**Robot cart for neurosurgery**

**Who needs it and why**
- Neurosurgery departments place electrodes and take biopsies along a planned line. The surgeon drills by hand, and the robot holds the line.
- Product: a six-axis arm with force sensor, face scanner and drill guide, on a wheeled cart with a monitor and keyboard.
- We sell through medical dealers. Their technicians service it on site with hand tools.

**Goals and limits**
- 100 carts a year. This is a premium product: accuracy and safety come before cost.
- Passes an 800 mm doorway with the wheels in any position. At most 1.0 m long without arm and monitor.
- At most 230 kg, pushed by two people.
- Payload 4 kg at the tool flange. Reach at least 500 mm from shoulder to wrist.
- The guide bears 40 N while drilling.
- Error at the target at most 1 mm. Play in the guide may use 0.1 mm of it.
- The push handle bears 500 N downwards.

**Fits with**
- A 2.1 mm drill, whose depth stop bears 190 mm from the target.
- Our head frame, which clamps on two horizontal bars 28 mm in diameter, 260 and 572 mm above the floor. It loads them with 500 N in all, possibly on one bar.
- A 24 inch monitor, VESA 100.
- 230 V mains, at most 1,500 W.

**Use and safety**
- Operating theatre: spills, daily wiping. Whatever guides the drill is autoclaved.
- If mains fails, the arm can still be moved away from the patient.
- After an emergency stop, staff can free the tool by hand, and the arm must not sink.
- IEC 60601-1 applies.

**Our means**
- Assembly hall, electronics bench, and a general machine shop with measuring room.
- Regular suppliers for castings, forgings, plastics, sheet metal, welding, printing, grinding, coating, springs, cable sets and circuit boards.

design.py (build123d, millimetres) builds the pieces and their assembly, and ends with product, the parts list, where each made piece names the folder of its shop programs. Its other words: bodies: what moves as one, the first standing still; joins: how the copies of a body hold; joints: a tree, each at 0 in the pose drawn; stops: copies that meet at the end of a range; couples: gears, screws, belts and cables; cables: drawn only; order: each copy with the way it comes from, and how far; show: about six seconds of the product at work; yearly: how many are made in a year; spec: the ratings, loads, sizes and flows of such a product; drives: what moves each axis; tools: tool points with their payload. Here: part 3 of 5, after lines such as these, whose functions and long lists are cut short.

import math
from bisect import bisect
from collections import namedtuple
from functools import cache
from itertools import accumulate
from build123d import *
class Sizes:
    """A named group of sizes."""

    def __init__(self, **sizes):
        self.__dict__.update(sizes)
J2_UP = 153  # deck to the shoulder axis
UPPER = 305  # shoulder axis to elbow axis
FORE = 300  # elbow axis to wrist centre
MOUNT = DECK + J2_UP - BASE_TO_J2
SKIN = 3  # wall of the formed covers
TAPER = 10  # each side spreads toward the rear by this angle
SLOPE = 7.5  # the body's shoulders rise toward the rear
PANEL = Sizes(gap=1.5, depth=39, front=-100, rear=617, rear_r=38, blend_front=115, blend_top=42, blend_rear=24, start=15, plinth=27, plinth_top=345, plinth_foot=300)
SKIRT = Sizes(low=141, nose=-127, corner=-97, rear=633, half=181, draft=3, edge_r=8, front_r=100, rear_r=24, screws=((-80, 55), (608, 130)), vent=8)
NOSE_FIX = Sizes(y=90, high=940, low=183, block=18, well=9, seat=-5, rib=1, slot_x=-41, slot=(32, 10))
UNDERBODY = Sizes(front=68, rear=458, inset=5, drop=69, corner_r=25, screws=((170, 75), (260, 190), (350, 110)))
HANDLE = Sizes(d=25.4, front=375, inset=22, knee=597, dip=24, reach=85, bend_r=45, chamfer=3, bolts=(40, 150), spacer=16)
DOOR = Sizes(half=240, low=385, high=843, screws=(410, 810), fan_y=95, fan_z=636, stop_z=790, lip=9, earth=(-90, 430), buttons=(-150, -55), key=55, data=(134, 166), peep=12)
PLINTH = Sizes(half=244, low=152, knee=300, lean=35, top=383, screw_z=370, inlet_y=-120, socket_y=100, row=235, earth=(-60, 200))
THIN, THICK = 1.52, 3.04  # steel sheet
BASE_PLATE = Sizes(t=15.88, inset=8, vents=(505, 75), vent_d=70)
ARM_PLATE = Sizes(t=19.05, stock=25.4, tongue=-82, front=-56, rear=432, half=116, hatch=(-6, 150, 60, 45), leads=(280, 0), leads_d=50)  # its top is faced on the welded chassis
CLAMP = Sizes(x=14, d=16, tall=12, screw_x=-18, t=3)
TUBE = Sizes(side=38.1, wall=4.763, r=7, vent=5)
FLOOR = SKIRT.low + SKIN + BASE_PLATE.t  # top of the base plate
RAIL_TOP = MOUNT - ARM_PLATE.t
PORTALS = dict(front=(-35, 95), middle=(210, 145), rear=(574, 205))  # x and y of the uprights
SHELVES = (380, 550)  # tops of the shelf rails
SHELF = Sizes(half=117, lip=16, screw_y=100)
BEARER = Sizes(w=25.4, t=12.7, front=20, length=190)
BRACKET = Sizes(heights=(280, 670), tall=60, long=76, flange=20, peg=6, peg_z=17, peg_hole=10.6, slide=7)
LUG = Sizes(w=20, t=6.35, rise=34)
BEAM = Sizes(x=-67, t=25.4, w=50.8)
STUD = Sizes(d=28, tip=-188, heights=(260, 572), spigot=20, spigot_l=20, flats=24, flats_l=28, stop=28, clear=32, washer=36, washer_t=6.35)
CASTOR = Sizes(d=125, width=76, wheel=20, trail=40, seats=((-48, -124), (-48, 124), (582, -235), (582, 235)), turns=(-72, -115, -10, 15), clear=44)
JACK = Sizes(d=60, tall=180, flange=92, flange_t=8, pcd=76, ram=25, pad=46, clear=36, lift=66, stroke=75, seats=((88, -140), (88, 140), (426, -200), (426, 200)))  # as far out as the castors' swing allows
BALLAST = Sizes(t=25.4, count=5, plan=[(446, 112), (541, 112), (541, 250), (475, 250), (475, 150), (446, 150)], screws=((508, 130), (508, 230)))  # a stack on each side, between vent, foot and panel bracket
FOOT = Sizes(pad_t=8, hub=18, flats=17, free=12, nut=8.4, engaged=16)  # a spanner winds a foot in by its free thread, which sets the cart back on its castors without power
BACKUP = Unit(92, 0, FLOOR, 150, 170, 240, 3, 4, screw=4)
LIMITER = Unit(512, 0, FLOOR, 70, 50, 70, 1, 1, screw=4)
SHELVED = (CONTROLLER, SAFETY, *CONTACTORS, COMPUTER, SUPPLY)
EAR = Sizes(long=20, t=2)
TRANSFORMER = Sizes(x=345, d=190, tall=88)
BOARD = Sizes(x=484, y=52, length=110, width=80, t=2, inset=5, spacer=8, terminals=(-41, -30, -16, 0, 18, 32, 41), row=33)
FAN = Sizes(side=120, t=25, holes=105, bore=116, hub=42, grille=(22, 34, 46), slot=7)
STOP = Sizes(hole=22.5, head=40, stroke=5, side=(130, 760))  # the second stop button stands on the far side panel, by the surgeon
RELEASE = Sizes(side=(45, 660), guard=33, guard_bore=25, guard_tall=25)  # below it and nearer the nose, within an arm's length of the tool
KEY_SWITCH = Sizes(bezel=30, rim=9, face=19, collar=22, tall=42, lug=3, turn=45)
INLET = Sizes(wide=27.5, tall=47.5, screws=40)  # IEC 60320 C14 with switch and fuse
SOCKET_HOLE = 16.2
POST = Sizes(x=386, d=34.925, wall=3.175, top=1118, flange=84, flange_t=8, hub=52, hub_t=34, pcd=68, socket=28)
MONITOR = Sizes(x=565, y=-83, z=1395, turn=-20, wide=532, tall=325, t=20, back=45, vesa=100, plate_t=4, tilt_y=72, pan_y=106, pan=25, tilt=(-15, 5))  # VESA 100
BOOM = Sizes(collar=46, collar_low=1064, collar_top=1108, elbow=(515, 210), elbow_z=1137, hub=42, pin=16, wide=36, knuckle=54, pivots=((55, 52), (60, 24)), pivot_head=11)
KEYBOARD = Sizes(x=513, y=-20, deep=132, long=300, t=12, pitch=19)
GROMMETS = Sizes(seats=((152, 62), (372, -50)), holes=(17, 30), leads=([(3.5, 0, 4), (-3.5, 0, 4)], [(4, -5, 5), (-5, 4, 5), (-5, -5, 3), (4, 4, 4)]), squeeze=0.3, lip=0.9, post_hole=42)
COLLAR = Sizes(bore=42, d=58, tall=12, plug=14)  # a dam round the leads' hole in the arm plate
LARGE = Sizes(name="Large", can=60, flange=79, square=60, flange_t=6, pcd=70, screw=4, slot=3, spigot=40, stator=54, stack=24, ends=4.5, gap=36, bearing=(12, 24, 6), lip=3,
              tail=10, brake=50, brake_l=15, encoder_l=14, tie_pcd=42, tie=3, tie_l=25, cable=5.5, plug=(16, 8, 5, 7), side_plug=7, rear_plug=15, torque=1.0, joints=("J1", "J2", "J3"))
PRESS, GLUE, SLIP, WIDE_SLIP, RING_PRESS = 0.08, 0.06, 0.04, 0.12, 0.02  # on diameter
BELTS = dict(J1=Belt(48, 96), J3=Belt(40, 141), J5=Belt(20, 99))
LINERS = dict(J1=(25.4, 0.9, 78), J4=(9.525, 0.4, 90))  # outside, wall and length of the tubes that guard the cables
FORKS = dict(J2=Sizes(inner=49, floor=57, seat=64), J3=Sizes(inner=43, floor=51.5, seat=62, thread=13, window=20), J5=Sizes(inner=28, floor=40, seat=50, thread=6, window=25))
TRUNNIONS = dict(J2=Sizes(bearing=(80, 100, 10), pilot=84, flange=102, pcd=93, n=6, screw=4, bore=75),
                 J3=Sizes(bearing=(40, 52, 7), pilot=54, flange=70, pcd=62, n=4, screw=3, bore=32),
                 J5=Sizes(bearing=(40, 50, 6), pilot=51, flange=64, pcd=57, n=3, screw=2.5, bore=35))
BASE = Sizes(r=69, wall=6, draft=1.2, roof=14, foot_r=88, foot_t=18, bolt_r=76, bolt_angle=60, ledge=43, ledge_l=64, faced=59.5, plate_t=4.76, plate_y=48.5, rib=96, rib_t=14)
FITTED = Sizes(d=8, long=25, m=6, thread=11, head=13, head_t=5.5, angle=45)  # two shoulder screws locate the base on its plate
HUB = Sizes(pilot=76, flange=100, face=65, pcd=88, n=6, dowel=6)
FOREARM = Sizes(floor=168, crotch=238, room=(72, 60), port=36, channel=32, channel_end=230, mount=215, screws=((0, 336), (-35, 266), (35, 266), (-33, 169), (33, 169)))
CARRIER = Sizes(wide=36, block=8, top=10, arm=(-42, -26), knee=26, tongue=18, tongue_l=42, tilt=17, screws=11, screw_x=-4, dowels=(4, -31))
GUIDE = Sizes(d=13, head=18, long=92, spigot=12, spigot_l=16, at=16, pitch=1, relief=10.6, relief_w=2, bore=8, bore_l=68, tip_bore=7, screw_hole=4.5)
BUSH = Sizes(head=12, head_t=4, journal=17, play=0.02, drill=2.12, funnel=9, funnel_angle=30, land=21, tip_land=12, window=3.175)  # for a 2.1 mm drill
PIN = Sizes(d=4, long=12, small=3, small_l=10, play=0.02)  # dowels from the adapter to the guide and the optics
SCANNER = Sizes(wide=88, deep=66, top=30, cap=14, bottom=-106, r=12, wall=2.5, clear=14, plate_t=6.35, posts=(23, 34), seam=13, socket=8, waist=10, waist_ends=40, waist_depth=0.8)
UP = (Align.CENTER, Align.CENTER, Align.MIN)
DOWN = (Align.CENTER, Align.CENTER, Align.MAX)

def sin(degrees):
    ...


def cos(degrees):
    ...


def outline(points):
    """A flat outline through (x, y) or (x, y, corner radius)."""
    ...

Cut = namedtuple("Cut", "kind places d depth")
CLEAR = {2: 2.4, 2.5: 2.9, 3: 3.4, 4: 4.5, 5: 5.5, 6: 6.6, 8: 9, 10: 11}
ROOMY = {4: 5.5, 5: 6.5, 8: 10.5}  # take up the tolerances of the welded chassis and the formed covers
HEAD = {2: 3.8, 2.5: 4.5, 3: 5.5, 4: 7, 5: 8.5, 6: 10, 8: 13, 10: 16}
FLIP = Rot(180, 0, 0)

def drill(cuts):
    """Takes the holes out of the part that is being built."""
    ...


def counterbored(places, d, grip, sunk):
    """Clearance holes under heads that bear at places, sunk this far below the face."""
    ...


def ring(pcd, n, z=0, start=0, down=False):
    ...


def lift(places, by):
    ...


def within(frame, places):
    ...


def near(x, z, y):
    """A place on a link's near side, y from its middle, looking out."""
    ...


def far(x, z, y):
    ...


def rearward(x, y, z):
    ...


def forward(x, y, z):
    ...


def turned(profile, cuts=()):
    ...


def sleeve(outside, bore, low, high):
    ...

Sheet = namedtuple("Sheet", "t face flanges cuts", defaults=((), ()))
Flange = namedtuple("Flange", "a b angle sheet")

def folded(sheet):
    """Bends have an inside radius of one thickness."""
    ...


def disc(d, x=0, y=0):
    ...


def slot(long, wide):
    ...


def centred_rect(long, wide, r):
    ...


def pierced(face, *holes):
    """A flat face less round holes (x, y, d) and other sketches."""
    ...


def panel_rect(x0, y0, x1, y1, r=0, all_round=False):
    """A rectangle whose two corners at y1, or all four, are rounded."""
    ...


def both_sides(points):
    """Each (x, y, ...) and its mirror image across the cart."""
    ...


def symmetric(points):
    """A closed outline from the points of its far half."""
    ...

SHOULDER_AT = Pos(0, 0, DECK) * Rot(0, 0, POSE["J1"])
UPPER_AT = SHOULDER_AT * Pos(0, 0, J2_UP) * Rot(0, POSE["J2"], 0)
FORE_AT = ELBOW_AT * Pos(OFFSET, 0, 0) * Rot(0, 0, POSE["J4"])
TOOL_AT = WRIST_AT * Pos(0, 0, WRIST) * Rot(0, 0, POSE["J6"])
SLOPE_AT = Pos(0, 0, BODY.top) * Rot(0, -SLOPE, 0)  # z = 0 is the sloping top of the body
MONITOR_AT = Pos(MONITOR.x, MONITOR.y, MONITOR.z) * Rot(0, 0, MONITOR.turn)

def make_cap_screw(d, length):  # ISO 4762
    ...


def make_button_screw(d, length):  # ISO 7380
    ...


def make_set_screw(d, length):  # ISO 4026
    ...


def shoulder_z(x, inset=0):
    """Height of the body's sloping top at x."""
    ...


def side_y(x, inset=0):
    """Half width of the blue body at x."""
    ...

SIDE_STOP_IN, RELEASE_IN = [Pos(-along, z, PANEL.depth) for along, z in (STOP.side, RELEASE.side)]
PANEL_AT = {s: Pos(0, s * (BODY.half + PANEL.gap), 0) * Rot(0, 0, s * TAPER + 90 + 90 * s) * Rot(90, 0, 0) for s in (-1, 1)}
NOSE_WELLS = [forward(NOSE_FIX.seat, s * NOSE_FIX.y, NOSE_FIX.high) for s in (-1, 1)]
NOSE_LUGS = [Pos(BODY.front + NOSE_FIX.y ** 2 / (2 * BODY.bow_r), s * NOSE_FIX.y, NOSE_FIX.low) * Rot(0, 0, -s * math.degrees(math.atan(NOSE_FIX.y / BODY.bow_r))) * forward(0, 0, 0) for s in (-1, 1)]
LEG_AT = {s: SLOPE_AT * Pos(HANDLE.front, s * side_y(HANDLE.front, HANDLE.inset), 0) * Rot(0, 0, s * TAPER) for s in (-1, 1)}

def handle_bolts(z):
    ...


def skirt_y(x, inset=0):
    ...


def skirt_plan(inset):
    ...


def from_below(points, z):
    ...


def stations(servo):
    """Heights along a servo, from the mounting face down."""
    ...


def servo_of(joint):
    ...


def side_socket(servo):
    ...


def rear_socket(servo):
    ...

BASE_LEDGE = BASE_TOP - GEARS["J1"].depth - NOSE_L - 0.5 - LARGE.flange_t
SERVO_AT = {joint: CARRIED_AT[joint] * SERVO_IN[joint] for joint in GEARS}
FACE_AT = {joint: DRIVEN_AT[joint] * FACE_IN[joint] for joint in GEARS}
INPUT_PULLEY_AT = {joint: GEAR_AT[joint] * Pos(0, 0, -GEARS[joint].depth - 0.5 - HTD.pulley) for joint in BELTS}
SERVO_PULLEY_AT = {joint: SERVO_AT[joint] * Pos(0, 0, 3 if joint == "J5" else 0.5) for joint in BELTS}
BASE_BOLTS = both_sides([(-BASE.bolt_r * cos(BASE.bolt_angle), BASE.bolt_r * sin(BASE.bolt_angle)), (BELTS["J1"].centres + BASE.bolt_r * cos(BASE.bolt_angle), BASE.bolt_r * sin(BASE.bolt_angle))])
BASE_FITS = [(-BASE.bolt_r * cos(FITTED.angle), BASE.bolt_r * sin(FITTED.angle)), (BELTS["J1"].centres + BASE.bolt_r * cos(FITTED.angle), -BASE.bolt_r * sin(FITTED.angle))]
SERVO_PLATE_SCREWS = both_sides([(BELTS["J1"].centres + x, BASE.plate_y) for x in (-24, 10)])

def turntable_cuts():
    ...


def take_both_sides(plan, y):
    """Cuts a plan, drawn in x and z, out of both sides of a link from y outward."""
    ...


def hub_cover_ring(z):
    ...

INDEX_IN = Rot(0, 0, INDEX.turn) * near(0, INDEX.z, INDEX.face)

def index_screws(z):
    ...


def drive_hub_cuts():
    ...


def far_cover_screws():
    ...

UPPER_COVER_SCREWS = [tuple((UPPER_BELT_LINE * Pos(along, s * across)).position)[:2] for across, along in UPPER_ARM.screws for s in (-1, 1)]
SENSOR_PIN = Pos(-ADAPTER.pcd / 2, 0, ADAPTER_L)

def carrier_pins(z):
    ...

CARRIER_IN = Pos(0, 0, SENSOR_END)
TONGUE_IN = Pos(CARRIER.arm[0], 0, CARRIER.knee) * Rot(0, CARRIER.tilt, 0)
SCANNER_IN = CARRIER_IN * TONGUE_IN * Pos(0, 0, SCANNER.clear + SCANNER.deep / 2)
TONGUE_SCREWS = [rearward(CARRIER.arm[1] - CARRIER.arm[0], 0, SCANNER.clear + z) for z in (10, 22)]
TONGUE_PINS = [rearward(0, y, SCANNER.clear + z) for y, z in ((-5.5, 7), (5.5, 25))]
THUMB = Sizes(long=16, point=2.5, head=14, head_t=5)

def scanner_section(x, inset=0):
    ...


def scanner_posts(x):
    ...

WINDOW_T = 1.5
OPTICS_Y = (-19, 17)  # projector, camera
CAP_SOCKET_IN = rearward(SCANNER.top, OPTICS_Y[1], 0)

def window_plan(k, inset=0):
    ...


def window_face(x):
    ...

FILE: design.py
def make_scanner_case():
    s, seam = SCANNER, SCANNER.top - SCANNER.cap
    plate_posts, cap_posts = scanner_posts(-s.plate_t)
    with BuildPart() as case:
        extrude(scanner_section(s.bottom), amount=seam - s.bottom)
        fillet(case.faces().sort_by(Axis.X)[0].edges(), 9)
        with BuildPart(mode=Mode.SUBTRACT) as room:
            extrude(scanner_section(s.bottom + s.wall, s.wall), amount=s.top - s.bottom)
            fillet(room.faces().sort_by(Axis.X)[0].edges(), 9 - s.wall)
        with Locations(*plate_posts, *cap_posts):
            Cylinder(7.5, 18, align=DOWN)
        with BuildSketch(Plane.XY.offset(s.seam - s.deep / 2)) as line:  # the back's seam is a groove
            with Locations(((s.top + s.bottom) / 2, 0)):
                Rectangle(s.top - s.bottom + 2, s.wide + 2)
            add(panel_rect(s.bottom + 0.6, 0.6 - s.wide / 2, s.top + 20, s.wide / 2 - 0.6, 8.4, True), mode=Mode.SUBTRACT)
        extrude(line.sketch, amount=0.8, mode=Mode.SUBTRACT)
        with Locations((8, 0, -s.deep / 2)):  # the carrier's tongue passes here
            Box(16.6, CARRIER.tongue + 1, 8, mode=Mode.SUBTRACT)
        waist = [(s.waist_ends / 2, OPTICS_Y[0] + 3), (s.waist / 2, sum(OPTICS_Y) / 2, 8), (s.waist_ends / 2, OPTICS_Y[1] - 3)]  # a waisted recess joins the two windows
        extrude(window_face(s.bottom + s.waist_depth) * outline(waist + [(-x, *rest) for x, *rest in waist[::-1]]), amount=3, mode=Mode.SUBTRACT)
        for k in (0, 1):
            extrude(window_face(s.bottom + WINDOW_T) * window_plan(k), amount=3, mode=Mode.SUBTRACT)
            extrude(window_face(s.bottom + s.wall + 1) * window_plan(k, 2), amount=5, mode=Mode.SUBTRACT)
        drill([Cut("sink", plate_posts + cap_posts, 4, 7)])
    return case.part


def make_scanner_cap():
    s, seam = SCANNER, SCANNER.top - SCANNER.cap
    posts = scanner_posts(0)[1]
    with BuildPart() as cap:
        extrude(scanner_section(seam + 0.4), amount=s.cap - 0.4)
        fillet(cap.faces().sort_by(Axis.X)[-1].edges(), 5)
        extrude(scanner_section(seam, s.wall), amount=s.cap - s.wall, mode=Mode.SUBTRACT)
        with Locations(*posts):
            Cylinder(4.8, s.top - 2, align=UP)
        drill([*counterbored(lift(posts, 4), 3, 4, s.top), Cut("drill", [CAP_SOCKET_IN], s.socket + 0.4, s.wall)])
    return cap.part


def make_scanner_socket():  # M8 A
    d = SCANNER.socket
    return turned([(0, -9), (d, -9, 0.5), (d, 0), (11, 0), (11, 1.5), (d, 1.5), (d, 8, 0.4), (0, 8)])


def make_scanner_plug():
    d = SCANNER.socket
    return turned([(d, 2), (10, 2, 0.4), (10, 9), (8, 11), (5.5, 20), (0, 20), (0, 8), (d, 8)])


def make_scanner_window(k):
    return folded(Sheet(WINDOW_T, window_plan(k, 0.2)))


def optic_screws(k, x):
    return [rearward(x, OPTICS_Y[k], z) for z in (-8, 8)]


def optic_pins(k, x):
    return [rearward(x, OPTICS_Y[k] + y, 0) for y in (-7, 7)]


def optical_plate_cuts():
    t, into = SCANNER.plate_t, Pos(0, 0, -SCANNER.clear - SCANNER.deep / 2)
    return [Cut("drill", [*sum(scanner_posts(0), []), *optic_screws(0, 0), *optic_screws(1, 0)], CLEAR[3], t), Cut("drill", [rearward(0, OPTICS_Y[1], 0)], 7, t),
            Cut("tap", lift(within(into, TONGUE_SCREWS), CARRIER.arm[0] - CARRIER.arm[1]), 5, t), Cut("ream", within(into, TONGUE_PINS) + optic_pins(0, 0) + optic_pins(1, 0), PIN.small, t)]


def make_optical_plate():
    with BuildPart() as plate:
        extrude(scanner_section(-SCANNER.plate_t, SCANNER.wall + 0.5), amount=SCANNER.plate_t)
        drill(optical_plate_cuts())
    return plate.part


def make_lead_bush():
    return turned([(4.4, 1), (9, 1), (9, 0), (7 - GLUE, 0), (7 - GLUE, 0.5 - SCANNER.plate_t, 0.3), (4.4, 0.5 - SCANNER.plate_t)])


def optic_cuts(k):
    return [Cut("tap", optic_screws(k, -SCANNER.plate_t), 3, 8), Cut("sink", optic_pins(k, -SCANNER.plate_t), PIN.small + PIN.play, PIN.small_l / 2 + 1)]


def make_optic(k):
    """The projector (0) or the camera (1), looking down through its window."""
    y, long = OPTICS_Y[k], (66, 46)[k]
    with BuildPart() as optic:
        with Locations((-SCANNER.plate_t - long / 2, y, 0)):
            Box(long, 22, 28)
        with Locations(forward(-SCANNER.plate_t - long, y, 0)):
            Cylinder(9, -SCANNER.bottom - SCANNER.plate_t - long - 8, align=UP)
        drill(optic_cuts(k))
    return optic.part


# ================================================================ chassis
# A sawn length along z from 0, with its top end mitred to the slope of the deck if asked.
Bar = namedtuple("Bar", "wide deep wall length mitre cuts")


def sawn(bar):
    with BuildPart() as part:
        with BuildSketch():
            if bar.wall:
                RectangleRounded(bar.wide, bar.deep, TUBE.r)
                RectangleRounded(bar.wide - 2 * bar.wall, bar.deep - 2 * bar.wall, TUBE.r - bar.wall, mode=Mode.SUBTRACT)
            else:
                Rectangle(bar.wide, bar.deep)
        extrude(amount=bar.length + bar.wide)
        split(bisect_by=Plane(Pos(0, 0, bar.length) * Rot(0, -bar.mitre, 0)), keep=Keep.BOTTOM)
        drill(bar.cuts)
    return part.part


def frame_tube(length, mitre=0, cuts=()):
    """Each tube has a hole that lets the air out while it is welded shut."""
    return Bar(TUBE.side, TUBE.side, TUBE.wall, length, mitre, [Cut("drill", [near(0, 60, HALF_TUBE)], TUBE.vent, TUBE.wall), *cuts])


HALF_TUBE = TUBE.side / 2
DOOR_X = PORTALS["rear"][0] + HALF_TUBE
BRACKET_X = {portal: PORTALS[portal][0] - HALF_TUBE - THICK for portal in ("middle", "rear")}  # the brackets' front faces


def uprights(portal):
    return [Pos(x, y, FLOOR) for x, y in both_sides([PORTALS[portal]])]


def front_upright_bar():
    return frame_tube(RAIL_TOP - TUBE.side - FLOOR)


def middle_upright_bar():
    pegs = [forward(-HALF_TUBE, 0, z + BRACKET.peg_z - FLOOR) for z in BRACKET.heights]
    return frame_tube(shoulder_z(PORTALS["middle"][0], SKIN) - FLOOR, SLOPE, [Cut("tap", pegs, BRACKET.peg, TUBE.wall)])


def rear_upright_bar():
    panel_screws, door_screws = [[rearward(HALF_TUBE, 0, z - FLOOR) for z in heights] for heights in (BRACKET.heights, (PLINTH.screw_z, *DOOR.screws))]
    return frame_tube(shoulder_z(PORTALS["rear"][0], SKIN + BEARER.t) - FLOOR, SLOPE, [Cut("drill", panel_screws, ROOMY[5], TUBE.side), Cut("tap", door_screws, 4, TUBE.wall)])


def cross_rails(portal):
    """Two carry the shelves, and the third the side rails."""
    x, y = PORTALS[portal]
    return [Pos(x, HALF_TUBE - y, top - HALF_TUBE) * Rot(-90, 0, 0) * Rot(0, 0, 180) for top in (*SHELVES, RAIL_TOP - TUBE.side)]


def cross_rail_bar(portal):
    length = 2 * PORTALS[portal][1] - TUBE.side
    return frame_tube(length, cuts=[Cut("tap", [far(0, length / 2 + s * SHELF.screw_y, HALF_TUBE) for s in (-1, 1)], 4, TUBE.wall)])


SIDE_RAILS = [rearward(x - HALF_TUBE, y, RAIL_TOP - HALF_TUBE) for x, y in both_sides([PORTALS["front"]])]


def side_rail_bar():
    return frame_tube(PORTALS["rear"][0] - PORTALS["front"][0] + TUBE.side)


def stud_beam_bar():
    seats = [forward(-BEAM.t / 2, 0, z - FLOOR) for z in STUD.heights]
    return Bar(BEAM.t, BEAM.w, 0, RAIL_TOP - FLOOR, 0, [Cut("ream", seats, STUD.spigot, BEAM.t)])


BEARERS = [leg * rearward(BEARER.front, 0, -SKIN - BEARER.t / 2) for leg in LEG_AT.values()]


def bearer_bar():
    return Bar(BEARER.t, BEARER.w, 0, BEARER.length, 0, [Cut("drill", [rearward(BEARER.t / 2, 0, x - BEARER.front) for x in HANDLE.bolts], ROOMY[8], BEARER.t)])


def make_front_upright():
    return sawn(front_upright_bar())


def make_middle_upright():
    return sawn(middle_upright_bar())


def make_rear_upright():
    return sawn(rear_upright_bar())


def make_middle_rail():
    return sawn(cross_rail_bar("middle"))


def make_rear_rail():
    return sawn(cross_rail_bar("rear"))


def make_side_rail():
    return sawn(side_rail_bar())


def make_stud_beam():
    return sawn(stud_beam_bar())


def make_handle_bearer():
    return sawn(bearer_bar())


def ear_screws(unit, z=0):
    return [Pos(unit.x + a * (unit.length + EAR.long) / 2, unit.y + b * (unit.width / 2 - 15), z) for a in (-1, 1) for b in (-1, 1)]


def jack_screws(z):
    return [Pos(x, y, 0) * screw for x, y in JACK.seats for screw in ring(JACK.pcd, 4, z, 45)]


def base_plate_sheet():
    """It is drilled and tapped from below, after welding."""
    t, below = BASE_PLATE.t, lambda points: from_below(points, 0)
    face = pierced(skirt_plan(BASE_PLATE.inset), *[(x, y, JACK.clear) for x, y in JACK.seats], *both_sides([(*BASE_PLATE.vents, BASE_PLATE.vent_d)]))
    return Sheet(t, face, cuts=[Cut("tap", below(CASTOR.seats), 12, t), Cut("tap", [screw * FLIP for screw in jack_screws(0)], 6, t), Cut("tap", below([(TRANSFORMER.x, 0)] + both_sides(BALLAST.screws)), 8, t),
                                Cut("tap", below(both_sides(SKIRT.screws + UNDERBODY.screws) + EARTH_STUDS), 5, t), Cut("tap", [screw * FLIP for screw in ear_screws(BACKUP) + ear_screws(LIMITER)], 4, t)])


EARTH_STUDS = [(600, -70), (250, 95)]  # for the inlet's earth, and for the leads to the units' cases


def make_base_plate():
    return folded(base_plate_sheet())


def ballast_plate_sheet():
    """It keeps the cart from tipping over its front feet. The near side's plates are turned over."""
    b = BALLAST
    return Sheet(b.t, outline(b.plan), cuts=[Cut("drill", [Pos(x, y, b.t) for x, y in b.screws], ROOMY[8], b.t)])


def make_ballast_plate():
    return folded(ballast_plate_sheet())


BALLAST_AT = [Pos(0, 0, FLOOR + (k + 1) * BALLAST.t) * FLIP for k in range(BALLAST.count)] + [Pos(0, 0, FLOOR + k * BALLAST.t) for k in range(BALLAST.count)]


def post_screws(z):
    return within(Pos(POST.x, 0, 0), ring(POST.pcd, 4, z, 45))


def arm_plate_sheet():
    """The first axis' servo and belt are reached through the hatch, with the arm in place."""
    p, t = ARM_PLATE, ARM_PLATE.t
    front, rear, half, r = p.hatch
    hatch = panel_rect(front, -half, rear, half, r, True)
    face = pierced(symmetric([(p.tongue, BEAM.w / 2 + 12, 10), (p.front, p.half, 10), (p.rear, p.half, 10)]), hatch, (*p.leads, p.leads_d))
    return Sheet(t, face, cuts=[Cut("drill", [Pos(x, y, t) for x, y in BASE_BOLTS], CLEAR[10], t), Cut("ream", [Pos(x, y, t) for x, y in BASE_FITS], FITTED.d, t), Cut("tap", post_screws(t), 6, t),
                                Cut("tap", [Pos(CLAMP.screw_x, 0, t)], 5, t)])


def make_arm_plate():
    return folded(arm_plate_sheet())


def make_lead_collar():
    c, hole = COLLAR, ARM_PLATE.leads_d + GROMMETS.squeeze
    return turned([(c.bore, c.tall, 1.5), (c.d, c.tall, 2), (c.d, 0), (hole, 0), (hole, -c.plug, 1), (c.bore, -c.plug, 1.5)])


def make_cable_clamp():
    c = CLAMP
    with BuildPart() as clamp:
        extrude(panel_rect(c.screw_x - 7, -7, c.x - c.d / 2 + 3, 7, 3, True), amount=-c.t)
        add(Pos(c.x, 0) * sleeve(c.d, LARGE.cable, -c.tall, 0))
        drill([Cut("drill", [Pos(c.screw_x, 0, 0)], CLEAR[5], c.t)])
    return clamp.part


LUG_AT = [screw * Pos(0, 0, -SKIN - 0.15 - LUG.t) for screw in NOSE_LUGS]


def nose_lug_sheet():
    low = FLOOR - NOSE_FIX.low
    return Sheet(LUG.t, outline([(low, -LUG.w / 2), (low + LUG.rise, -LUG.w / 2, 4), (low + LUG.rise, LUG.w / 2, 4), (low, LUG.w / 2)]), cuts=[Cut("tap", [Pos(0, 0, LUG.t)], 4, LUG.t)])


def make_nose_lug():
    return folded(nose_lug_sheet())


STUD_AT = [forward(BEAM.x - BEAM.t / 2, 0, z) for z in STUD.heights]
STUD_L = BEAM.x - BEAM.t / 2 - STUD.tip


def stud_profile():
    """The head frame's bridge clamps on the studs. z = 0 is the shoulder."""
    s = STUD
    return [(0, -s.spigot_l), (s.spigot - 0.02, -s.spigot_l, 0.8), (s.spigot - 0.02, 0), (s.d, 0, 0.4), (s.d, STUD_L, 2), (0, STUD_L)]


STUD_STOP_IN = rearward(STUD.d / 2 - 1, 0, STUD_L - STUD.stop)


def stud_cuts():
    """The head of a screw in its top stops the bridge's clamp."""
    return [Cut("blind tap", [Pos(0, 0, -STUD.spigot_l) * FLIP], 10, 22), Cut("sink", lift([STUD_STOP_IN], 1), HEAD[4] + 1, 1), Cut("blind tap", [STUD_STOP_IN], 4, 10)]


def make_stud():
    with BuildPart() as stud:
        add(turned(stud_profile(), stud_cuts()))
        with Locations(*[(0, s * (STUD.flats / 2 + 5), STUD_L) for s in (-1, 1)]):  # spanner flats
            Box(STUD.d, 10, STUD.flats_l, align=DOWN, mode=Mode.SUBTRACT)
    return stud.part


def stud_washer_sheet():
    return Sheet(STUD.washer_t, pierced(disc(STUD.washer), (0, 0, CLEAR[10])))


def make_stud_washer():
    return folded(stud_washer_sheet())


def shelf_screws(z):
    return [Pos(PORTALS[portal][0], s * SHELF.screw_y, z) for portal in ("middle", "rear") for s in (-1, 1)]


def board_screws(z):
    return [Pos(BOARD.x + a * (BOARD.length / 2 - BOARD.inset), BOARD.y + b * (BOARD.width / 2 - BOARD.inset), z) for a in (-1, 1) for b in (-1, 1)]


def shelf_sheet():
    """Both shelves have the holes for all units."""
    front, rear, half = PORTALS["middle"][0] - 15, PORTALS["rear"][0] + 15, SHELF.half
    start, end = front + 40, rear - 40
    face = pierced(panel_rect(front, -half, rear, half, 5, True), *[(p.position.X, p.position.Y, ROOMY[4]) for p in shelf_screws(0)])
    lip = Sheet(THICK, panel_rect(0, 0, end - start, SHELF.lip, 5))
    return Sheet(THICK, face, [Flange((start, half), (end, half), 90, lip), Flange((end, -half), (start, -half), 90, lip)],
                 [Cut("tap", [screw for unit in SHELVED for screw in ear_screws(unit, THICK)] + board_screws(THICK), 3, THICK)])


def make_shelf():
    return folded(shelf_sheet())


def bracket_at(portal, s, z):
    """The bracket's flange lies on the side panel's inner face; its x runs outward from the bend."""
    x = BRACKET_X[portal]
    y = side_y(x + 2 * THICK, SKIN - PANEL.depth - PANEL.gap * cos(TAPER)) - 2 * THICK / cos(TAPER)
    return Location(Plane(origin=(x, s * y, z), x_dir=(0, s, 0), z_dir=(1, 0, 0)))


BRACKETS = {s: [bracket_at(portal, s, z) for portal in BRACKET_X for z in BRACKET.heights] for s in (-1, 1)}


def bracket_sheet():
    """A side panel slides back onto two pegs, and two screws from the rear draw it home. The brackets are bonded in a fixture that has the uprights' holes."""
    b, half = BRACKET, BRACKET.tall / 2
    peg, screw = [PORTALS[portal][1] - bracket_at(portal, 1, 0).position.Y for portal in BRACKET_X]
    face = pierced(outline([(0, -half), (0, half), (-b.long, half, 5), (-b.long, -half, 5)]), *both_sides([(peg, b.peg_z, b.peg_hole)]))
    return Sheet(THICK, face, [Flange((0, half), (0, -half), 90 - TAPER, Sheet(THICK, panel_rect(0, 0, b.tall, b.flange, 4)))], [Cut("tap", [Pos(screw, 0, THICK)], 5, THICK)])


def make_panel_bracket():
    return folded(bracket_sheet())


# ================================================================ sheet covers
def underbody_sheet():
    u, edge = UNDERBODY, 2 * THIN
    front, rear = u.front + edge, u.rear - edge
    corners = [Vector(x, s * skirt_y(x, u.inset + edge)) for x, s in ((front, 1), (rear, 1), (rear, -1), (front, -1))]
    flanges = []
    for k, spare, rounds in ((0, THIN, (u.corner_r, 3)), (2, THIN, (3, u.corner_r)), (1, 20, (u.corner_r, u.corner_r))):  # sides and rear; the front is open
        a, b = corners[k], corners[(k + 1) % 4]
        relief, long = (b - a).normalized() * spare, (b - a).length - 2 * spare
        flap = outline([(0, 0), (long, 0), (long, u.drop, rounds[0]), (0, u.drop, rounds[1])])
        flanges.append(Flange(tuple(a + relief)[:2], tuple(b - relief)[:2], -90, Sheet(THIN, flap)))
    notches = [Pos(x - JACK.clear / 2, y) * slot(2 * JACK.clear, JACK.clear) for x, y in JACK.seats[:2]]
    face = pierced(outline([tuple(c)[:2] for c in corners]), *notches, *[(x, y, JACK.clear) for x, y in JACK.seats[2:]], *[(x, y, ROOMY[5]) for x, y in both_sides(u.screws)])
    return Sheet(THIN, face, flanges)


def make_underbody():
    return folded(underbody_sheet())


def upright_sheet_at(x):
    """A rear sheet is drawn with x across the cart and y up, and looks rearward."""
    return Location(Plane.YZ.offset(x))


DOOR_AT = upright_sheet_at(DOOR_X)
FAN_AT = [DOOR_AT * Pos(s * DOOR.fan_y, DOOR.fan_z, 0) * FLIP for s in (-1, 1)]
STOP_AT = [DOOR_AT * Pos(0, DOOR.stop_z, THIN), PANEL_AT[1] * SIDE_STOP_IN]
STOP_CONTACTS_AT = [STOP_AT[0], STOP_AT[1] * Pos(0, 0, THIN - SKIN)]
BUTTON_AT = [DOOR_AT * Pos(y, DOOR.stop_z, THIN) for y in DOOR.buttons]  # power, reset
RELEASE_AT = PANEL_AT[1] * RELEASE_IN
RELEASE_CONTACTS_AT = RELEASE_AT * Pos(0, 0, THIN - SKIN)
KEY_AT = DOOR_AT * Pos(DOOR.key, DOOR.stop_z, THIN)
DATA_AT = [DOOR_AT * Pos(y, DOOR.stop_z, THIN) for y in DOOR.data]  # USB, network
DOOR_SCREWS = [(s * PORTALS["rear"][1], z) for s in (-1, 1) for z in DOOR.screws]


def fan_screws(z, down=False):
    return ring(FAN.holes * math.sqrt(2), 4, z, 45, down)


def fan_grille():
    with BuildSketch() as grille:
        for r in FAN.grille:
            for k in range(4):
                web = math.degrees((FAN.slot + 5) / 2 / r)
                SlotArc(Edge.make_circle(r, start_angle=90 * k + web, end_angle=90 * k + 90 - web), FAN.slot)
    return grille.sketch


def door_sheet():
    d = DOOR
    holes = [(s * d.fan_y + p.position.X, d.fan_z + p.position.Y, CLEAR[4]) for s in (-1, 1) for p in fan_screws(0)] + [(y, z, ROOMY[4]) for y, z in DOOR_SCREWS]
    holes += [(y, d.stop_z, STOP.hole) for y in (0, *d.buttons, d.key, *d.data)] + [(s * PORTALS["rear"][1], BRACKET.heights[1], d.peep) for s in (-1, 1)]
    holes += [Pos(d.key, d.stop_z + STOP.hole / 2) * centred_rect(KEY_SWITCH.lug + 0.3, 3.6, 0.4)]  # notch for the key switch's lug
    face = pierced(panel_rect(-d.half, d.low, d.half, d.high, 6, True), (*d.earth, CLEAR[5]), *holes, *[Pos(s * d.fan_y, d.fan_z) * fan_grille() for s in (-1, 1)])
    low, high = d.low + 8, d.high - 8
    lip = Sheet(THIN, panel_rect(0, 0, high - low, d.lip, 4))  # closes the gap to the side panel
    return Sheet(THIN, face, [Flange((-d.half, low), (-d.half, high), 90, lip), Flange((d.half, high), (d.half, low), 90, lip)])


def make_door():
    return folded(door_sheet())


PLINTH_X = SKIRT.rear - BASE_PLATE.inset + 1.2  # its lower edge drops in behind the base plate
PLINTH_AT = upright_sheet_at(PLINTH_X)
INLET_AT = PLINTH_AT * Pos(PLINTH.inlet_y, PLINTH.row, THIN)
SOCKET_AT = PLINTH_AT * Pos(PLINTH.socket_y, PLINTH.row, THIN)
EARTH_AT = [*[Pos(x, y, FLOOR) for x, y in EARTH_STUDS], PLINTH_AT * Pos(*PLINTH.earth, 0) * FLIP, DOOR_AT * Pos(*DOOR.earth, 0) * FLIP]  # bare spots on chassis, panel and door


def make_toothed_washer():  # DIN 6798 A
    with BuildPart() as washer:
        add(sleeve(10, 5.3, 0, 0.6))
        with PolarLocations(5, 10):
            Box(2.4, 0.8, 2, mode=Mode.SUBTRACT)
    return washer.part


def make_earth_tag():
    return extrude(pierced(Pos(-5, 0) * slot(20, 10), (0, 0, 5.3)), amount=1)


def inlet_screws(z):
    return [Pos(s * INLET.screws / 2, 0, z) for s in (-1, 1)]


def plinth_sheet():
    p, wide = PLINTH, 2 * PLINTH.half
    slope = (PLINTH_X - DOOR_X - 3 * THIN * (1 - cos(p.lean))) / sin(p.lean)
    foot = p.knee + slope * cos(p.lean) + 3 * THIN * sin(p.lean)
    tab = Sheet(THIN, pierced(panel_rect(0, 0, wide, p.top - foot, 5), *[(p.half + s * PORTALS["rear"][1], p.screw_z - foot, ROOMY[4]) for s in (-1, 1)]))
    face = pierced(panel_rect(-p.half, p.knee, p.half, p.low, 5), Pos(p.inlet_y, p.row) * centred_rect(INLET.wide, INLET.tall, 2), (p.socket_y, p.row, SOCKET_HOLE), (*p.earth, CLEAR[5]),
                   *[(p.inlet_y + screw.position.X, p.row, CLEAR[3]) for screw in inlet_screws(0)])
    return Sheet(THIN, face, [Flange((-p.half, p.knee), (p.half, p.knee), -p.lean, Sheet(THIN, panel_rect(0, 0, wide, slope), [Flange((0, slope), (wide, slope), p.lean, tab)]))])


def make_connector_panel():
    return folded(plinth_sheet())


# ================================================================ castors and lifting feet
CASTOR_TOP = SKIRT.low + SKIN
CASTOR_AT = [Pos(x, y, 0) * Rot(0, 0, turn) for (x, y), turn in zip(CASTOR.seats, CASTOR.turns)]  # x points the way that the wheels trail
AXLE_IN = far(CASTOR.trail, CASTOR.d / 2, 0)
TYRE_IN = [AXLE_IN * Pos(0, 0, s * (CASTOR.width - CASTOR.wheel) / 2) for s in (-1, 1)]
HOOD_HALF = CASTOR.width / 2 - CASTOR.wheel - 1


def make_castor_stem():
    top = CASTOR_TOP
    return turned([(0, top + 15), (12, top + 15, 1), (12, top), (34, top, 0.5), (34, top - 7), (16, top - 7), (16, top - 40), (22, top - 40), (22, top - 45), (0, top - 45)])


def make_castor_hood():
    top, r = CASTOR_TOP - 7, CASTOR.d / 2
    with BuildPart() as hood:
        extrude(Plane.XZ * outline([(-21, top), (58, top, 45), (92, 96, 4), (70, 30, 25), (-5, 30, 25), (-21, 85, 30)]), amount=HOOD_HALF, both=True)
        add(turned([(0, top), (40, top, 2), (40, 2 * r + 2), (0, 2 * r + 2)]))
        add(turned([(0, top), (16.1, top), (16.1, top - 32.9), (22.2, top - 32.9), (22.2, top - 38.1), (0, top - 38.1)]), mode=Mode.SUBTRACT)
        add(AXLE_IN * sleeve(12.1, 0, -r, r), mode=Mode.SUBTRACT)
    return hood.part


def make_castor_pedal():
    with BuildPart() as pedal:
        extrude(Plane.XZ * outline([(91, 93), (97, 91, 3), (95, 66), (107, 62), (106, 56), (86, 60, 3), (80.5, 61.5)]), amount=HOOD_HALF - 2, both=True)
        add(make_castor_hood(), mode=Mode.SUBTRACT)
    return pedal.part


def make_castor_wheels():
    rim, face, inner = CASTOR.d - 22, CASTOR.width / 2, HOOD_HALF + 0.5
    half = [(0, face + 2), (rim - 20, face + 1.2), (rim, face - 1), (rim, inner), (12, inner)]
    return turned(half + [(d, -z) for d, z in half[::-1]])


def make_castor_tyre():
    r, half = CASTOR.d / 2, CASTOR.wheel / 2
    with BuildPart() as tyre:
        revolve(Plane.XZ * outline([(r - 11, -half), (r, -half, 5), (r, half, 5), (r - 11, half)]), Axis.Z)
    return tyre.part


JACK_AT = [Pos(x, y, FLOOR) for x, y in JACK.seats]
PISTON = 12 + JACK.stroke  # underside of the ram's guide above the jack's flange


def make_jack_body():
    j = JACK
    return turned([(j.ram + 0.1, 0), (j.flange, 0, 0.5), (j.flange, j.flange_t, 0.5), (j.d, j.flange_t), (j.d, j.tall, 3), (0, j.tall), (0, PISTON + 15), (40.1, PISTON + 15), (40.1, PISTON - j.stroke), (j.ram + 0.1, PISTON - j.stroke)],
                  [Cut("drill", ring(j.pcd, 4, j.flange_t, 45), CLEAR[6], j.flange_t)])


RAM_END = JACK.lift - FLOOR + FOOT.hub + FOOT.free + FOOT.nut
RAM_THREAD = FOOT.engaged + FOOT.free + 2


def make_jack_ram():
    j = JACK
    return turned([(0, RAM_END + RAM_THREAD), (10, RAM_END + RAM_THREAD), (10, RAM_END), (j.ram, RAM_END, 1), (j.ram, PISTON), (40, PISTON), (40, PISTON + 15), (0, PISTON + 15)])


def make_foot():
    f, low = FOOT, JACK.lift - FLOOR
    with BuildPart() as foot:
        add(turned([(0, low), (JACK.pad, low, 1.5), (JACK.pad, low + f.pad_t), (JACK.ram, low + f.pad_t + 3), (10, low + f.pad_t + 3), (10, RAM_END + f.engaged, 1), (0, RAM_END + f.engaged)]))
        with BuildSketch(Plane.XY.offset(low + f.pad_t)):
            RegularPolygon(f.flats / 2, 6, major_radius=False)
        extrude(amount=f.hub - f.pad_t)
    return foot.part


# ================================================================ electrics
def socket_at(unit, k, rear=False, lower=False):
    """The mouth of a unit's socket, on its front or rear face."""
    count, side, out = (unit.rear, rearward, 1) if rear else (unit.front, forward, -1)
    pitch = min((unit.width - 14) / count, 30)
    return side(unit.x + out * (unit.length / 2 + 5), unit.y + pitch * (k - (count - 1) / 2), unit.z + (0.3 if lower else 0.7) * unit.tall)


def boxed_unit(unit):
    with BuildPart() as box:
        with Locations((unit.x, unit.y, 0)):
            Box(unit.length, unit.width, unit.tall, align=UP)
            fillet(box.edges().filter_by(Axis.X).group_by(Axis.Z)[-1], 3)
            Box(unit.length + 2 * EAR.long, unit.width, EAR.t, align=UP)
        with Locations((unit.x, unit.y, unit.tall)):
            with GridLocations(1, 12, 1, unit.width // 12 - 2):  # cooling ribs
                Box(unit.length - 30, 5, 3, align=DOWN, mode=Mode.SUBTRACT)
        sockets = [(k, rear) for rear, count in enumerate((unit.front, unit.rear)) for k in range(count)] + [(*socket, True) for socket in unit.lower]
        with Locations(*[Pos(0, 0, -unit.z) * socket_at(unit, *socket) for socket in sockets]):
            Box(14, 11, 5, align=DOWN)
        drill([Cut("drill", ear_screws(unit, EAR.t), CLEAR[unit.screw], EAR.t)])
    return box.part


def make_transformer():
    t = TRANSFORMER
    with BuildPart() as coil:
        revolve(Plane.XZ * outline([(30, 0), (t.d / 2, 0, 16), (t.d / 2, t.tall, 16), (30, t.tall)]), Axis.Z)
        add(sleeve(84, CLEAR[8], 0, t.tall))  # potted centre
        add(sleeve(130, CLEAR[8], t.tall, t.tall + 2))
    return coil.part


BOARD_AT = Pos(BOARD.x, BOARD.y, SHELVES[1] + THICK + BOARD.spacer)


def make_safety_board():
    holes = [(p.position.X - BOARD.x, p.position.Y - BOARD.y, 3.2) for p in board_screws(0)]
    return folded(Sheet(BOARD.t, pierced(panel_rect(-BOARD.length / 2, -BOARD.width / 2, BOARD.length / 2, BOARD.width / 2), *holes)))


def make_board_spacer():
    return sleeve(6, 3.2, 0, BOARD.spacer)


def make_fan_frame():
    f = FAN
    with BuildPart() as frame:
        extrude(pierced(centred_rect(f.side, f.side, 6), (0, 0, f.bore)), amount=f.t)
        with PolarLocations(0, 2):
            Box(f.bore + 1, 4, 3, align=UP)
            Box(4, f.bore + 1, 3, align=UP)
        add(turned([(0, 0), (f.hub, 0), (f.hub, 4), (20, 4), (20, 18), (0, 18)]))
        drill([Cut("drill", fan_screws(f.t), 4.3, f.t)])
    return frame.part


def make_fan_rotor():
    f = FAN
    with BuildPart() as rotor:
        add(turned([(20.1, 4.1), (f.hub, 4.1), (f.hub, f.t - 2, 2), (0, f.t - 2), (0, 18.1), (20.1, 18.1)]))
        with PolarLocations(f.bore / 4 + 6, 7):
            with Locations(Pos(0, 0, 13.5) * Rot(50, 0, 0)):
                Box(f.bore / 2 - 17, 1.4, 22)
    return rotor.part


def make_stop_body():
    return turned([(0, -20), (22, -20, 1), (22, 0), (29.5, 0), (29.5, 11, 1), (12.1, 11), (12.1, 6), (16.1, 6), (16.1, 3 - STOP.stroke), (0, 3 - STOP.stroke)])


def make_stop_head():
    return turned([(0, 3), (16, 3), (16, 6), (12, 6), (12, 20), (STOP.head, 20, 1), (STOP.head, 30, 4), (0, 34)])


def make_button_head():
    return turned([(0, 3), (16, 3), (16, 6), (12, 6), (12, 16.5), (22, 16.5), (22, 19, 0.8), (0, 19.5)])


def make_release_body():
    """Its guard stands above the head, so that only a finger presses it."""
    r = RELEASE
    with BuildPart() as body:
        add(make_stop_body())
        add(turned([(r.guard_bore, 0), (r.guard, 0), (r.guard, r.guard_tall, 1), (r.guard_bore, r.guard_tall, 1)]))
    return body.part

def make_key_switch_body():
    k = KEY_SWITCH
    with BuildPart() as body:
        add(turned([(16, -16), (22, -16, 1), (22, 0), (k.bezel, 0), (k.bezel, k.rim, 1.5), (k.face + 0.1, k.rim), (k.face + 0.1, 4.1),
                    (k.collar + 0.1, 4.1), (k.collar + 0.1, 2), (0, 2), (0, -2), (16, -2)]))
        with Locations((0, 11.5, 0)):
            Box(k.lug, 2.4, THIN - 0.2, align=DOWN)
    return body.part


def make_key_switch_lock():
    """Drawn with the key in, which the service staff keep."""
    k = KEY_SWITCH
    with BuildPart() as lock:
        add(turned([(0, 2), (k.collar, 2), (k.collar, 4), (k.face, 4), (k.face, k.rim + 1.5, 0.6), (0, k.rim + 1.5)]))
        with Locations((0, 0, k.rim)):
            Box(2, 8, k.tall - k.rim - 12, align=UP)
        extrude(Plane.YZ * Pos(0, k.tall - 10) * pierced(centred_rect(24, 20, 7), (0, 5, 5)), amount=1, both=True)
    return lock.part


def make_data_socket(wide, tall):
    with BuildPart() as socket:
        add(turned([(0, -30), (22, -30, 1), (22, 0), (28, 0), (28, 3, 1), (0, 3)]))
        with Locations((0, 0, 3)):
            Box(wide, tall, 12, align=DOWN, mode=Mode.SUBTRACT)
    return socket.part


def make_stop_contacts():
    with BuildPart() as block:
        with Locations((0, 0, -THIN)):
            Box(30, 38, 45, align=DOWN)
            Cylinder(11, 20, align=DOWN, mode=Mode.SUBTRACT)
    return block.part


def coupler_plan(grip=0):  # IEC 60320 C13 and C14
    return Pos(0, -12, 3) * symmetric([(-8 - grip, 12 + grip), (3, 12 + grip), (8 + grip, 7)]).rotate(Axis.Z, 90)


def make_mains_inlet():
    with BuildPart() as inlet:
        extrude(centred_rect(50, 51.5, 6), amount=3)
        extrude(centred_rect(INLET.wide - 0.4, INLET.tall - 0.4, 2), amount=-24)
        extrude(coupler_plan(), amount=-17, mode=Mode.SUBTRACT)
        with Locations((0, 14, 3)):  # rocker
            Box(15, 10, 3, align=UP)
        drill([Cut("drill", inlet_screws(3), CLEAR[3], 3)])
    return inlet.part


def make_mains_connector():
    with BuildPart() as connector:
        extrude(coupler_plan(0.02), amount=-17)
        loft([Pos(0, -12, 3) * centred_rect(28, 20, 3), Pos(0, -12, 30) * centred_rect(20, 16, 5)])
        add(Pos(0, -12, 0) * turned([(0, 30), (13, 30), (10, 45), (0, 45)]))
    return connector.part


PLUG_AT = far(470, 18, 340)


def make_mains_plug():  # CEE 7/7
    with BuildPart() as plug:
        add(turned([(0, 0), (10, 0), (14, 18), (36, 32), (36, 54, 1), (0, 54)]))
        with Locations(*ring(19, 2, 54)):
            Cylinder(2.4, 19, align=UP)
    return plug.part


def make_pedal_socket():
    return turned([(0, -15), (16, -15, 0.8), (16, 0), (20, 0), (20, 4, 0.5), (12, 4), (12, 13, 0.5), (8.4, 13), (8.4, 5), (0, 5)])


def make_pedal_plug():  # M12 A
    return turned([(12, 4.5), (15, 4.5, 0.5), (15, 16), (14, 16), (14, 36), (8, 48), (0, 48), (0, 13), (12, 13)])


PEDAL_AT = Pos(330, 480, 0)


def make_pedal():
    return turned([(0, 0), (104, 0, 2), (104, 16, 3), (88, 16), (70, 27), (30, 32), (0, 32)])


# ================================================================ display
POST_AT = Pos(POST.x, 0, MOUNT)
POST_FOOT = POST.hub_t - POST.socket
POST_SCREWS = [Rot(0, 0, turn) * rearward(POST.hub / 2, 0, POST.hub_t - 11) for turn in (0, 90)]


def post_flange_profile():
    p = POST
    return [(24, 0, 0.5), (p.flange, 0, 0.5), (p.flange, p.flange_t, 0.5), (p.hub, p.flange_t), (p.hub, p.hub_t, 1), (35, p.hub_t, 0.8), (35, POST_FOOT), (24, POST_FOOT)]


def post_flange_cuts():
    return [Cut("drill", ring(POST.pcd, 4, POST.flange_t, 45), CLEAR[6], POST.flange_t), Cut("tap", POST_SCREWS, 8, 11)]


def make_post_flange():
    return turned(post_flange_profile(), post_flange_cuts())


def make_post():
    return sleeve(POST.d, POST.d - 2 * POST.wall, POST_FOOT, POST.top - MOUNT)


def make_post_cap():
    bore = POST.d - 2 * POST.wall + 0.2
    return turned([(0, 2), (POST.d - 0.2, 2, 1), (POST.d - 0.2, 0), (bore, 0), (bore, -10, 0.8), (bore - 4, -10), (bore - 4, 0), (0, 0)])


def strut(start, end, wide, tall):
    """A rounded bar between two points, upright at both ends."""
    way = Vector(*end[:2]) - Vector(*start[:2])
    return loft([Plane(origin=p, x_dir=(0, 0, 1), z_dir=way) * centred_rect(tall, wide, 8) for p in (start, end)], mode=Mode.PRIVATE)


COLLAR_SCREWS = [Pos(POST.x, 0, 0) * Rot(0, 0, 45) * far(0, BOOM.collar_low + z, BOOM.collar / 2) for z in (10, 28)]
PAN_AT = MONITOR_AT * Pos(0, MONITOR.pan_y, -20)  # top of the boom
TILT_AT = MONITOR_AT * rearward(0, MONITOR.tilt_y, 0)
PEG = Sizes(r=15, d=5)


def make_monitor_link():
    b = BOOM
    with BuildPart() as link:
        add(Pos(POST.x, 0, 0) * turned([(0, b.collar_low), (b.collar, b.collar_low, 1), (b.collar, b.collar_top, 1), (0, b.collar_top)]))
        add(strut((POST.x, 0, b.collar_top - 22), (*b.elbow, b.elbow_z - 20), 30, 36))
        add(Pos(*b.elbow, b.elbow_z) * turned([(0, -44), (b.hub, -44, 3), (b.hub, 0), (b.pin, 0), (b.pin, 30), (0, 30)]))
        add(Pos(POST.x, 0, 0) * sleeve(35, 0, b.collar_low, POST.top), mode=Mode.SUBTRACT)
        drill([Cut("tap", COLLAR_SCREWS, 8, 8)])
    return link.part


# The boom's side view: x runs from the elbow toward the head.
BOOM_AT = Location(Plane(origin=(*BOOM.elbow, BOOM.elbow_z), x_dir=Vector(*tuple(PAN_AT.position)[:2]) - Vector(*BOOM.elbow), z_dir=(0, 0, 1)))
BOOM_END = (BOOM_AT.inverse() * PAN_AT).position
BOOM_SEAM = [(36, BOOM.knuckle), (38, 44), (46, 30), (52, 16)]  # between the swivelling knuckle and the boom
BOOM_BELLY = [BOOM_SEAM[2], (82, 44, 20), (BOOM_END.X - 30, BOOM_END.Z - 80)]


def pivot_head(x, z):
    """The heads of one pivot of the boom's parallel links, on both sides."""
    b = BOOM
    with BuildPart() as heads:
        with Locations(near(x, z, b.wide / 2), far(x, z, b.wide / 2)):
            add(turned([(0, -2), (b.pivot_head, -2), (b.pivot_head, 1.5, 0.8), (5, 1.5), (5, 0.2), (0, 0.2)]))
    return heads.part


def make_boom_cover():
    """Closes the boom's underside."""
    x, z = BOOM_BELLY[-1]
    with BuildPart() as cover:
        extrude(Plane.XZ * outline([*BOOM_BELLY, (x + 7, z - 6), (88, 34, 20), (66, 14, 10), BOOM_SEAM[-1]]), amount=BOOM.wide / 2, both=True)
        add(pivot_head(*BOOM.pivots[1]))
    return cover.part


def make_monitor_boom():
    b, (end, _, top) = BOOM, BOOM_END
    with BuildPart() as boom:
        extrude(Plane.XZ * outline([(0, 0), (b.hub / 2, 0), BOOM_SEAM[-1], *BOOM_BELLY, (end, top - 55), (end, top - 6), (end - 30, top - 6), BOOM_SEAM[0], (0, b.knuckle)]), amount=b.wide / 2, both=True)
        add(turned([(0, 0), (b.hub, 0, 1), (b.hub, b.knuckle, 3), (0, b.knuckle)]))
        add(Pos(end, 0, top) * turned([(0, -60), (b.hub, -60, 3), (b.hub, 0), (0, 0)]))
        add(pivot_head(*b.pivots[0]))
        take_both_sides(outline(BOOM_SEAM[:3] + [(x - 2, z) for x, z in BOOM_SEAM[2::-1]]), b.wide / 2 - 2)
        drill([Cut("sink", [FLIP], b.pin, 30), Cut("sink", [Pos(end, 0, top)], b.pin + 0.1, 31)])
        with BuildSketch(Plane(BOOM_AT.inverse() * PAN_AT)):  # the head's peg runs in this groove
            SlotArc(Edge.make_circle(PEG.r, start_angle=90 - MONITOR.pan, end_angle=90 + MONITOR.pan), PEG.d + 0.04)
        extrude(amount=-6, mode=Mode.SUBTRACT)
    return boom.part


def make_monitor_head():
    """Its two front corners stop the tilt."""
    m, reach = MONITOR, 30
    touch = math.degrees(math.acos((m.tilt_y - m.back - m.plate_t) / reach))
    corners = [(m.tilt_y - reach * cos(a), reach * sin(a)) for a in (touch - m.tilt[0], -touch - m.tilt[1])]
    with BuildPart() as head:
        extrude(Plane.YZ * outline([*corners, (m.tilt_y + 8, -19), (m.pan_y, -19), (m.pan_y, 19), (m.tilt_y + 8, 19)]), amount=15, both=True)
        add(Pos(0, m.pan_y, -20) * turned([(0, -30), (BOOM.pin, -30), (BOOM.pin, 0), (BOOM.hub, 0), (BOOM.hub, 42, 3), (0, 42)]))
        add(Pos(0, m.pan_y + PEG.r, -20) * sleeve(PEG.d, 0, -5, 0))
        drill([Cut("drill", [rearward(15, m.tilt_y, 0)], 10.1, 30)])
    return head.part


def vesa_screws(y):
    return [far(a * MONITOR.vesa / 2, b * MONITOR.vesa / 2, y) for a in (-1, 1) for b in (-1, 1)]


def make_monitor_plate():
    m = MONITOR
    with BuildPart() as plate:
        extrude(far(0, 0, m.back) * centred_rect(m.vesa + 16, m.vesa + 16, 8), amount=m.plate_t)
        for x in (-19.1, 15.1):
            extrude(Plane.YZ.offset(x) * outline([(m.back + 1, -22), (m.tilt_y + 10, -11, 8), (m.tilt_y + 10, 11, 8), (m.back + 1, 22)]), amount=4)
        add(rearward(0, m.tilt_y, 0) * sleeve(10, 0, -17, 17))
        drill([Cut("drill", vesa_screws(m.back + m.plate_t), CLEAR[4], m.plate_t)])
    return plate.part


def monitor_cuts():
    return [Cut("tap", vesa_screws(MONITOR.back), 4, 10)]


def screen_plan(room=0):
    return near(0, 5, 0) * centred_rect(MONITOR.wide - 12 + 2 * room, MONITOR.tall - 24 + 2 * room, 1 + room)


def make_monitor():
    m = MONITOR
    with BuildPart() as monitor:
        extrude(far(0, 0, 0) * centred_rect(m.wide, m.tall, 3), amount=m.t)
        loft([far(0, 20 * (1 - k), y) * centred_rect(m.wide - 60 - 130 * k, m.tall - 50 - 60 * k, 20) for k, y in enumerate((m.t, m.back))])
        extrude(screen_plan(1.5), amount=-1, mode=Mode.SUBTRACT)
        drill(monitor_cuts())
    return monitor.part


def make_screen():
    return extrude(screen_plan(), amount=-1)


KEYBOARD_AT = SLOPE_AT * Pos(KEYBOARD.x, KEYBOARD.y, 0)


def make_keyboard():
    k = KEYBOARD
    with BuildPart() as keyboard:
        extrude(centred_rect(k.deep, k.long, 10), amount=k.t)
        chamfer(keyboard.faces().sort_by(Axis.Z)[-1].edges(), 2)
        with Locations((0, 0, k.t)):
            with GridLocations(k.pitch, k.pitch, 6, 15):
                Box(k.pitch - 3, k.pitch - 3, 1, align=UP)
    return keyboard.part


# ================================================================ screws
Screws = namedtuple("Screws", "standard d length body places")
# Screws in the arm and the tool, set screws, the fans' nuts and the castors' stems are set with medium-strength thread locker; the guide's thumb screw is not.
CAP, BUTTON, GRUB = "ISO4762", "ISO7380", "ISO4026"
MAKERS = {CAP: make_cap_screw, BUTTON: make_button_screw, GRUB: make_set_screw}
CARRIER_OF = dict(J1="frame", J2="upper arm", J3="upper arm", J4="elbow", J5="forearm", J6="wrist")  # holds the joint's reducer and servo
DRIVEN_BY = dict(J1="shoulder", J2="shoulder", J3="elbow", J4="forearm", J5="wrist", J6="tool")  # holds the reducer's output
CARRIER_AT, SCANNER_AT = TOOL_AT * CARRIER_IN, TOOL_AT * SCANNER_IN
FORK_AT = dict(J2=SHOULDER_AT * Pos(0, 0, J2_UP), J3=UPPER_AT * Pos(0, 0, UPPER), J5=FORE_AT * Pos(0, 0, FORE))
TRUNNION_AT = {joint: at * far(0, 0, FORKS[joint].floor) for joint, at in FORK_AT.items()}
SUPPORT_AT = {joint: at * far(0, 0, FORKS[joint].inner - TRUNNIONS[joint].bearing[2]) for joint, at in FORK_AT.items()}
BEARINGS_AT = {joint: [at * Pos(0, 0, z) for z in (stations(servo_of(joint)).front, stations(servo_of(joint)).shield - servo_of(joint).bearing[2])] for joint, at in SERVO_AT.items()}
PULLEYS_AT = {joint: [INPUT_PULLEY_AT[joint], SERVO_PULLEY_AT[joint]] for joint in BELTS}
PLATE_LOW = BASE_LEDGE - BASE.plate_t
SHELF_AT = [Pos(0, 0, z) for z in SHELVES]
GUIDE_AT = CARRIER_AT * rearward(CARRIER.arm[0], 0, GUIDE.at)
THUMB_AT = CARRIER_AT * far(sum(CARRIER.arm) / 2, GUIDE.at, (GUIDE.bore - BUSH.play) / 2 + THUMB.long)
# Sensor, carrier, optical plate, projector and camera each have a spigot or round dowel, and a diamond pin whose lands stand square to the line between the two.
TOOL_DOWEL_AT = CARRIER_AT * carrier_pins(-PIN.long / 2)[1]
TOOL_DIAMONDS = [TOOL_AT * SENSOR_PIN, CARRIER_AT * carrier_pins(0)[0] * FLIP]
PIN_PAIRS = [within(CARRIER_AT * TONGUE_IN, TONGUE_PINS), *[[SCANNER_AT * at * FLIP for at in optic_pins(k, -SCANNER.plate_t)] for k in (0, 1)]]
SCANNER_DOWELS = lift([dowel for dowel, _ in PIN_PAIRS], -PIN.small_l / 2)
SCANNER_DIAMONDS = [Location(Plane(origin=pin.position, x_dir=dowel.position - pin.position, z_dir=Plane(pin).z_dir)) for dowel, pin in PIN_PAIRS]
LINER_ENDS = {joint: FACE_AT[joint] * Pos(0, 0, -length) * FLIP for joint, (_, _, length) in LINERS.items()}
SIDE_PLUG_AT = {joint: at * side_socket(servo_of(joint)) for joint, at in SERVO_AT.items()}
REAR_PLUG_AT = {joint: at * rear_socket(servo_of(joint)) for joint, at in SERVO_AT.items() if joint != "J6"}  # the bus ends at J6
SCANNER_SOCKET_AT = SCANNER_AT * CAP_SOCKET_IN
STUD_WASHERS = [at * Pos(0, 0, -BEAM.t) * FLIP for at in STUD_AT]
INSERTS = within(SCANNER_AT, sum(scanner_posts(-SCANNER.plate_t), []))
SCREWS = {
    "Skirt screw": Screws(BUTTON, 5, 12, "frame", from_below(both_sides(SKIRT.screws), SKIRT.low)),
    "Underbody screw": Screws(BUTTON, 5, 16, "frame", from_below(both_sides(UNDERBODY.screws), SKIRT.low - THIN)),
    "Jack screw": Screws(CAP, 6, 20, "frame", jack_screws(FLOOR + JACK.flange_t)),
    "Ballast bolt": Screws(CAP, 8, 140, "frame", [Pos(x, y, FLOOR + BALLAST.count * BALLAST.t) for x, y in both_sides(BALLAST.screws)]),
    "Transformer bolt": Screws(CAP, 8, 100, "frame", [Pos(TRANSFORMER.x, 0, FLOOR + TRANSFORMER.tall + 2)]),
    "Earth screw": Screws(CAP, 5, 12, "frame", [*lift(EARTH_AT[:2], 1.6), *[at * Pos(0, 0, -THIN) * FLIP for at in EARTH_AT[2:]]]),
    "Shelf screw": Screws(BUTTON, 4, 8, "frame", [screw for z in SHELVES for screw in shelf_screws(z + THICK)]),
    "Backup screw": Screws(BUTTON, 4, 8, "frame", ear_screws(BACKUP, BACKUP.z + EAR.t)),
    "Limiter screw": Screws(BUTTON, 4, 8, "frame", ear_screws(LIMITER, LIMITER.z + EAR.t)),
    "Unit screw": Screws(BUTTON, 3, 6, "frame", [screw for unit in SHELVED for screw in ear_screws(unit, unit.z + EAR.t)]),
    "Board screw": Screws(BUTTON, 3, 16, "frame", board_screws(BOARD_AT.position.Z + BOARD.t)),
    "Stud screw": Screws(CAP, 10, 30, "frame", lift(STUD_WASHERS, STUD.washer_t)),
    "Stud stop screw": Screws(CAP, 4, 8, "frame", [at * STUD_STOP_IN for at in STUD_AT]),
    "Post flange screw": Screws(CAP, 6, 20, "frame", post_screws(MOUNT + POST.flange_t)),
    "Post set screw": Screws(GRUB, 8, 8, "frame", lift(within(POST_AT, POST_SCREWS), 8 - (POST.hub - POST.d) / 2)),
    "Handle bolt": Screws(CAP, 8, 30, "frame", [bolt * FLIP for bolt in handle_bolts(-SKIN - BEARER.t)]),
    "Base bolt": Screws(CAP, 10, 35, "frame", from_below(BASE_BOLTS, RAIL_TOP)),
    "Clamp screw": Screws(CAP, 5, 12, "frame", from_below([(CLAMP.screw_x, 0)], RAIL_TOP - CLAMP.t)),
    "Upper nose screw": Screws(CAP, 4, 16, "frame", NOSE_WELLS),
    "Lower nose screw": Screws(BUTTON, 4, 10, "frame", NOSE_LUGS),
    "Panel peg": Screws(CAP, BRACKET.peg, 8, "frame", [forward(x - HALF_TUBE, y, z + BRACKET.peg_z) for x, y in both_sides([PORTALS["middle"]]) for z in BRACKET.heights]),
    "Bracket screw": Screws(BUTTON, 5, 45, "frame", [rearward(DOOR_X, y, z) for _, y in both_sides([PORTALS["rear"]]) for z in BRACKET.heights]),
    "Connector panel screw": Screws(BUTTON, 4, 8, "frame", [DOOR_AT * Pos(s * PORTALS["rear"][1], PLINTH.screw_z, THIN) for s in (-1, 1)]),
    "Door screw": Screws(BUTTON, 4, 8, "frame", [DOOR_AT * Pos(y, z, THIN) for y, z in DOOR_SCREWS]),
    "Fan screw": Screws(CAP, 4, 35, "frame", [at * screw for at in FAN_AT for screw in fan_screws(-THIN, down=True)]),
    "Inlet screw": Screws(BUTTON, 3, 10, "frame", within(INLET_AT, inlet_screws(3))),
    "Collar set screw": Screws(GRUB, 8, 8, "frame", lift(COLLAR_SCREWS, 8 - (BOOM.collar - POST.d) / 2)),
    "Monitor screw": Screws(BUTTON, 4, 12, "monitor", within(MONITOR_AT, vesa_screws(MONITOR.back + MONITOR.plate_t))),
    "Servo plate screw": Screws(CAP, 5, 12, "frame", from_below(SERVO_PLATE_SCREWS, MOUNT + PLATE_LOW)),
    "Turntable screw": Screws(CAP, 6, 16, "shoulder", within(SHOULDER_AT, turntable_cuts()[2].places)),
    "Hub screw": Screws(CAP, 5, 10, "shoulder", within(FACE_AT["J2"], drive_hub_cuts()[3].places)),
    "Index screw": Screws(BUTTON, 4, 8, "shoulder", within(SHOULDER_AT * INDEX_IN, index_screws(THICK))),
    "Shoulder cover screw": Screws(CAP, 3, 8, "shoulder", within(SHOULDER_AT * near(0, J2_UP, HUB.face), hub_cover_ring(3)) + within(SHOULDER_AT, far_cover_screws()[1])),
    "Far shoulder cover screw": Screws(CAP, 3, 10, "shoulder", within(SHOULDER_AT, far_cover_screws()[0])),
    "Upper arm cover screw": Screws(CAP, 3, 8, "upper arm", [UPPER_AT * side(x, z, FORKS["J3"].seat + 3) for side in (near, far) for x, z in UPPER_COVER_SCREWS]),
    "Forearm cover screw": Screws(CAP, 3, 8, "forearm", [FORE_AT * side(x, z, FORKS["J5"].seat + 3) for side in (near, far) for x, z in FOREARM.screws]),
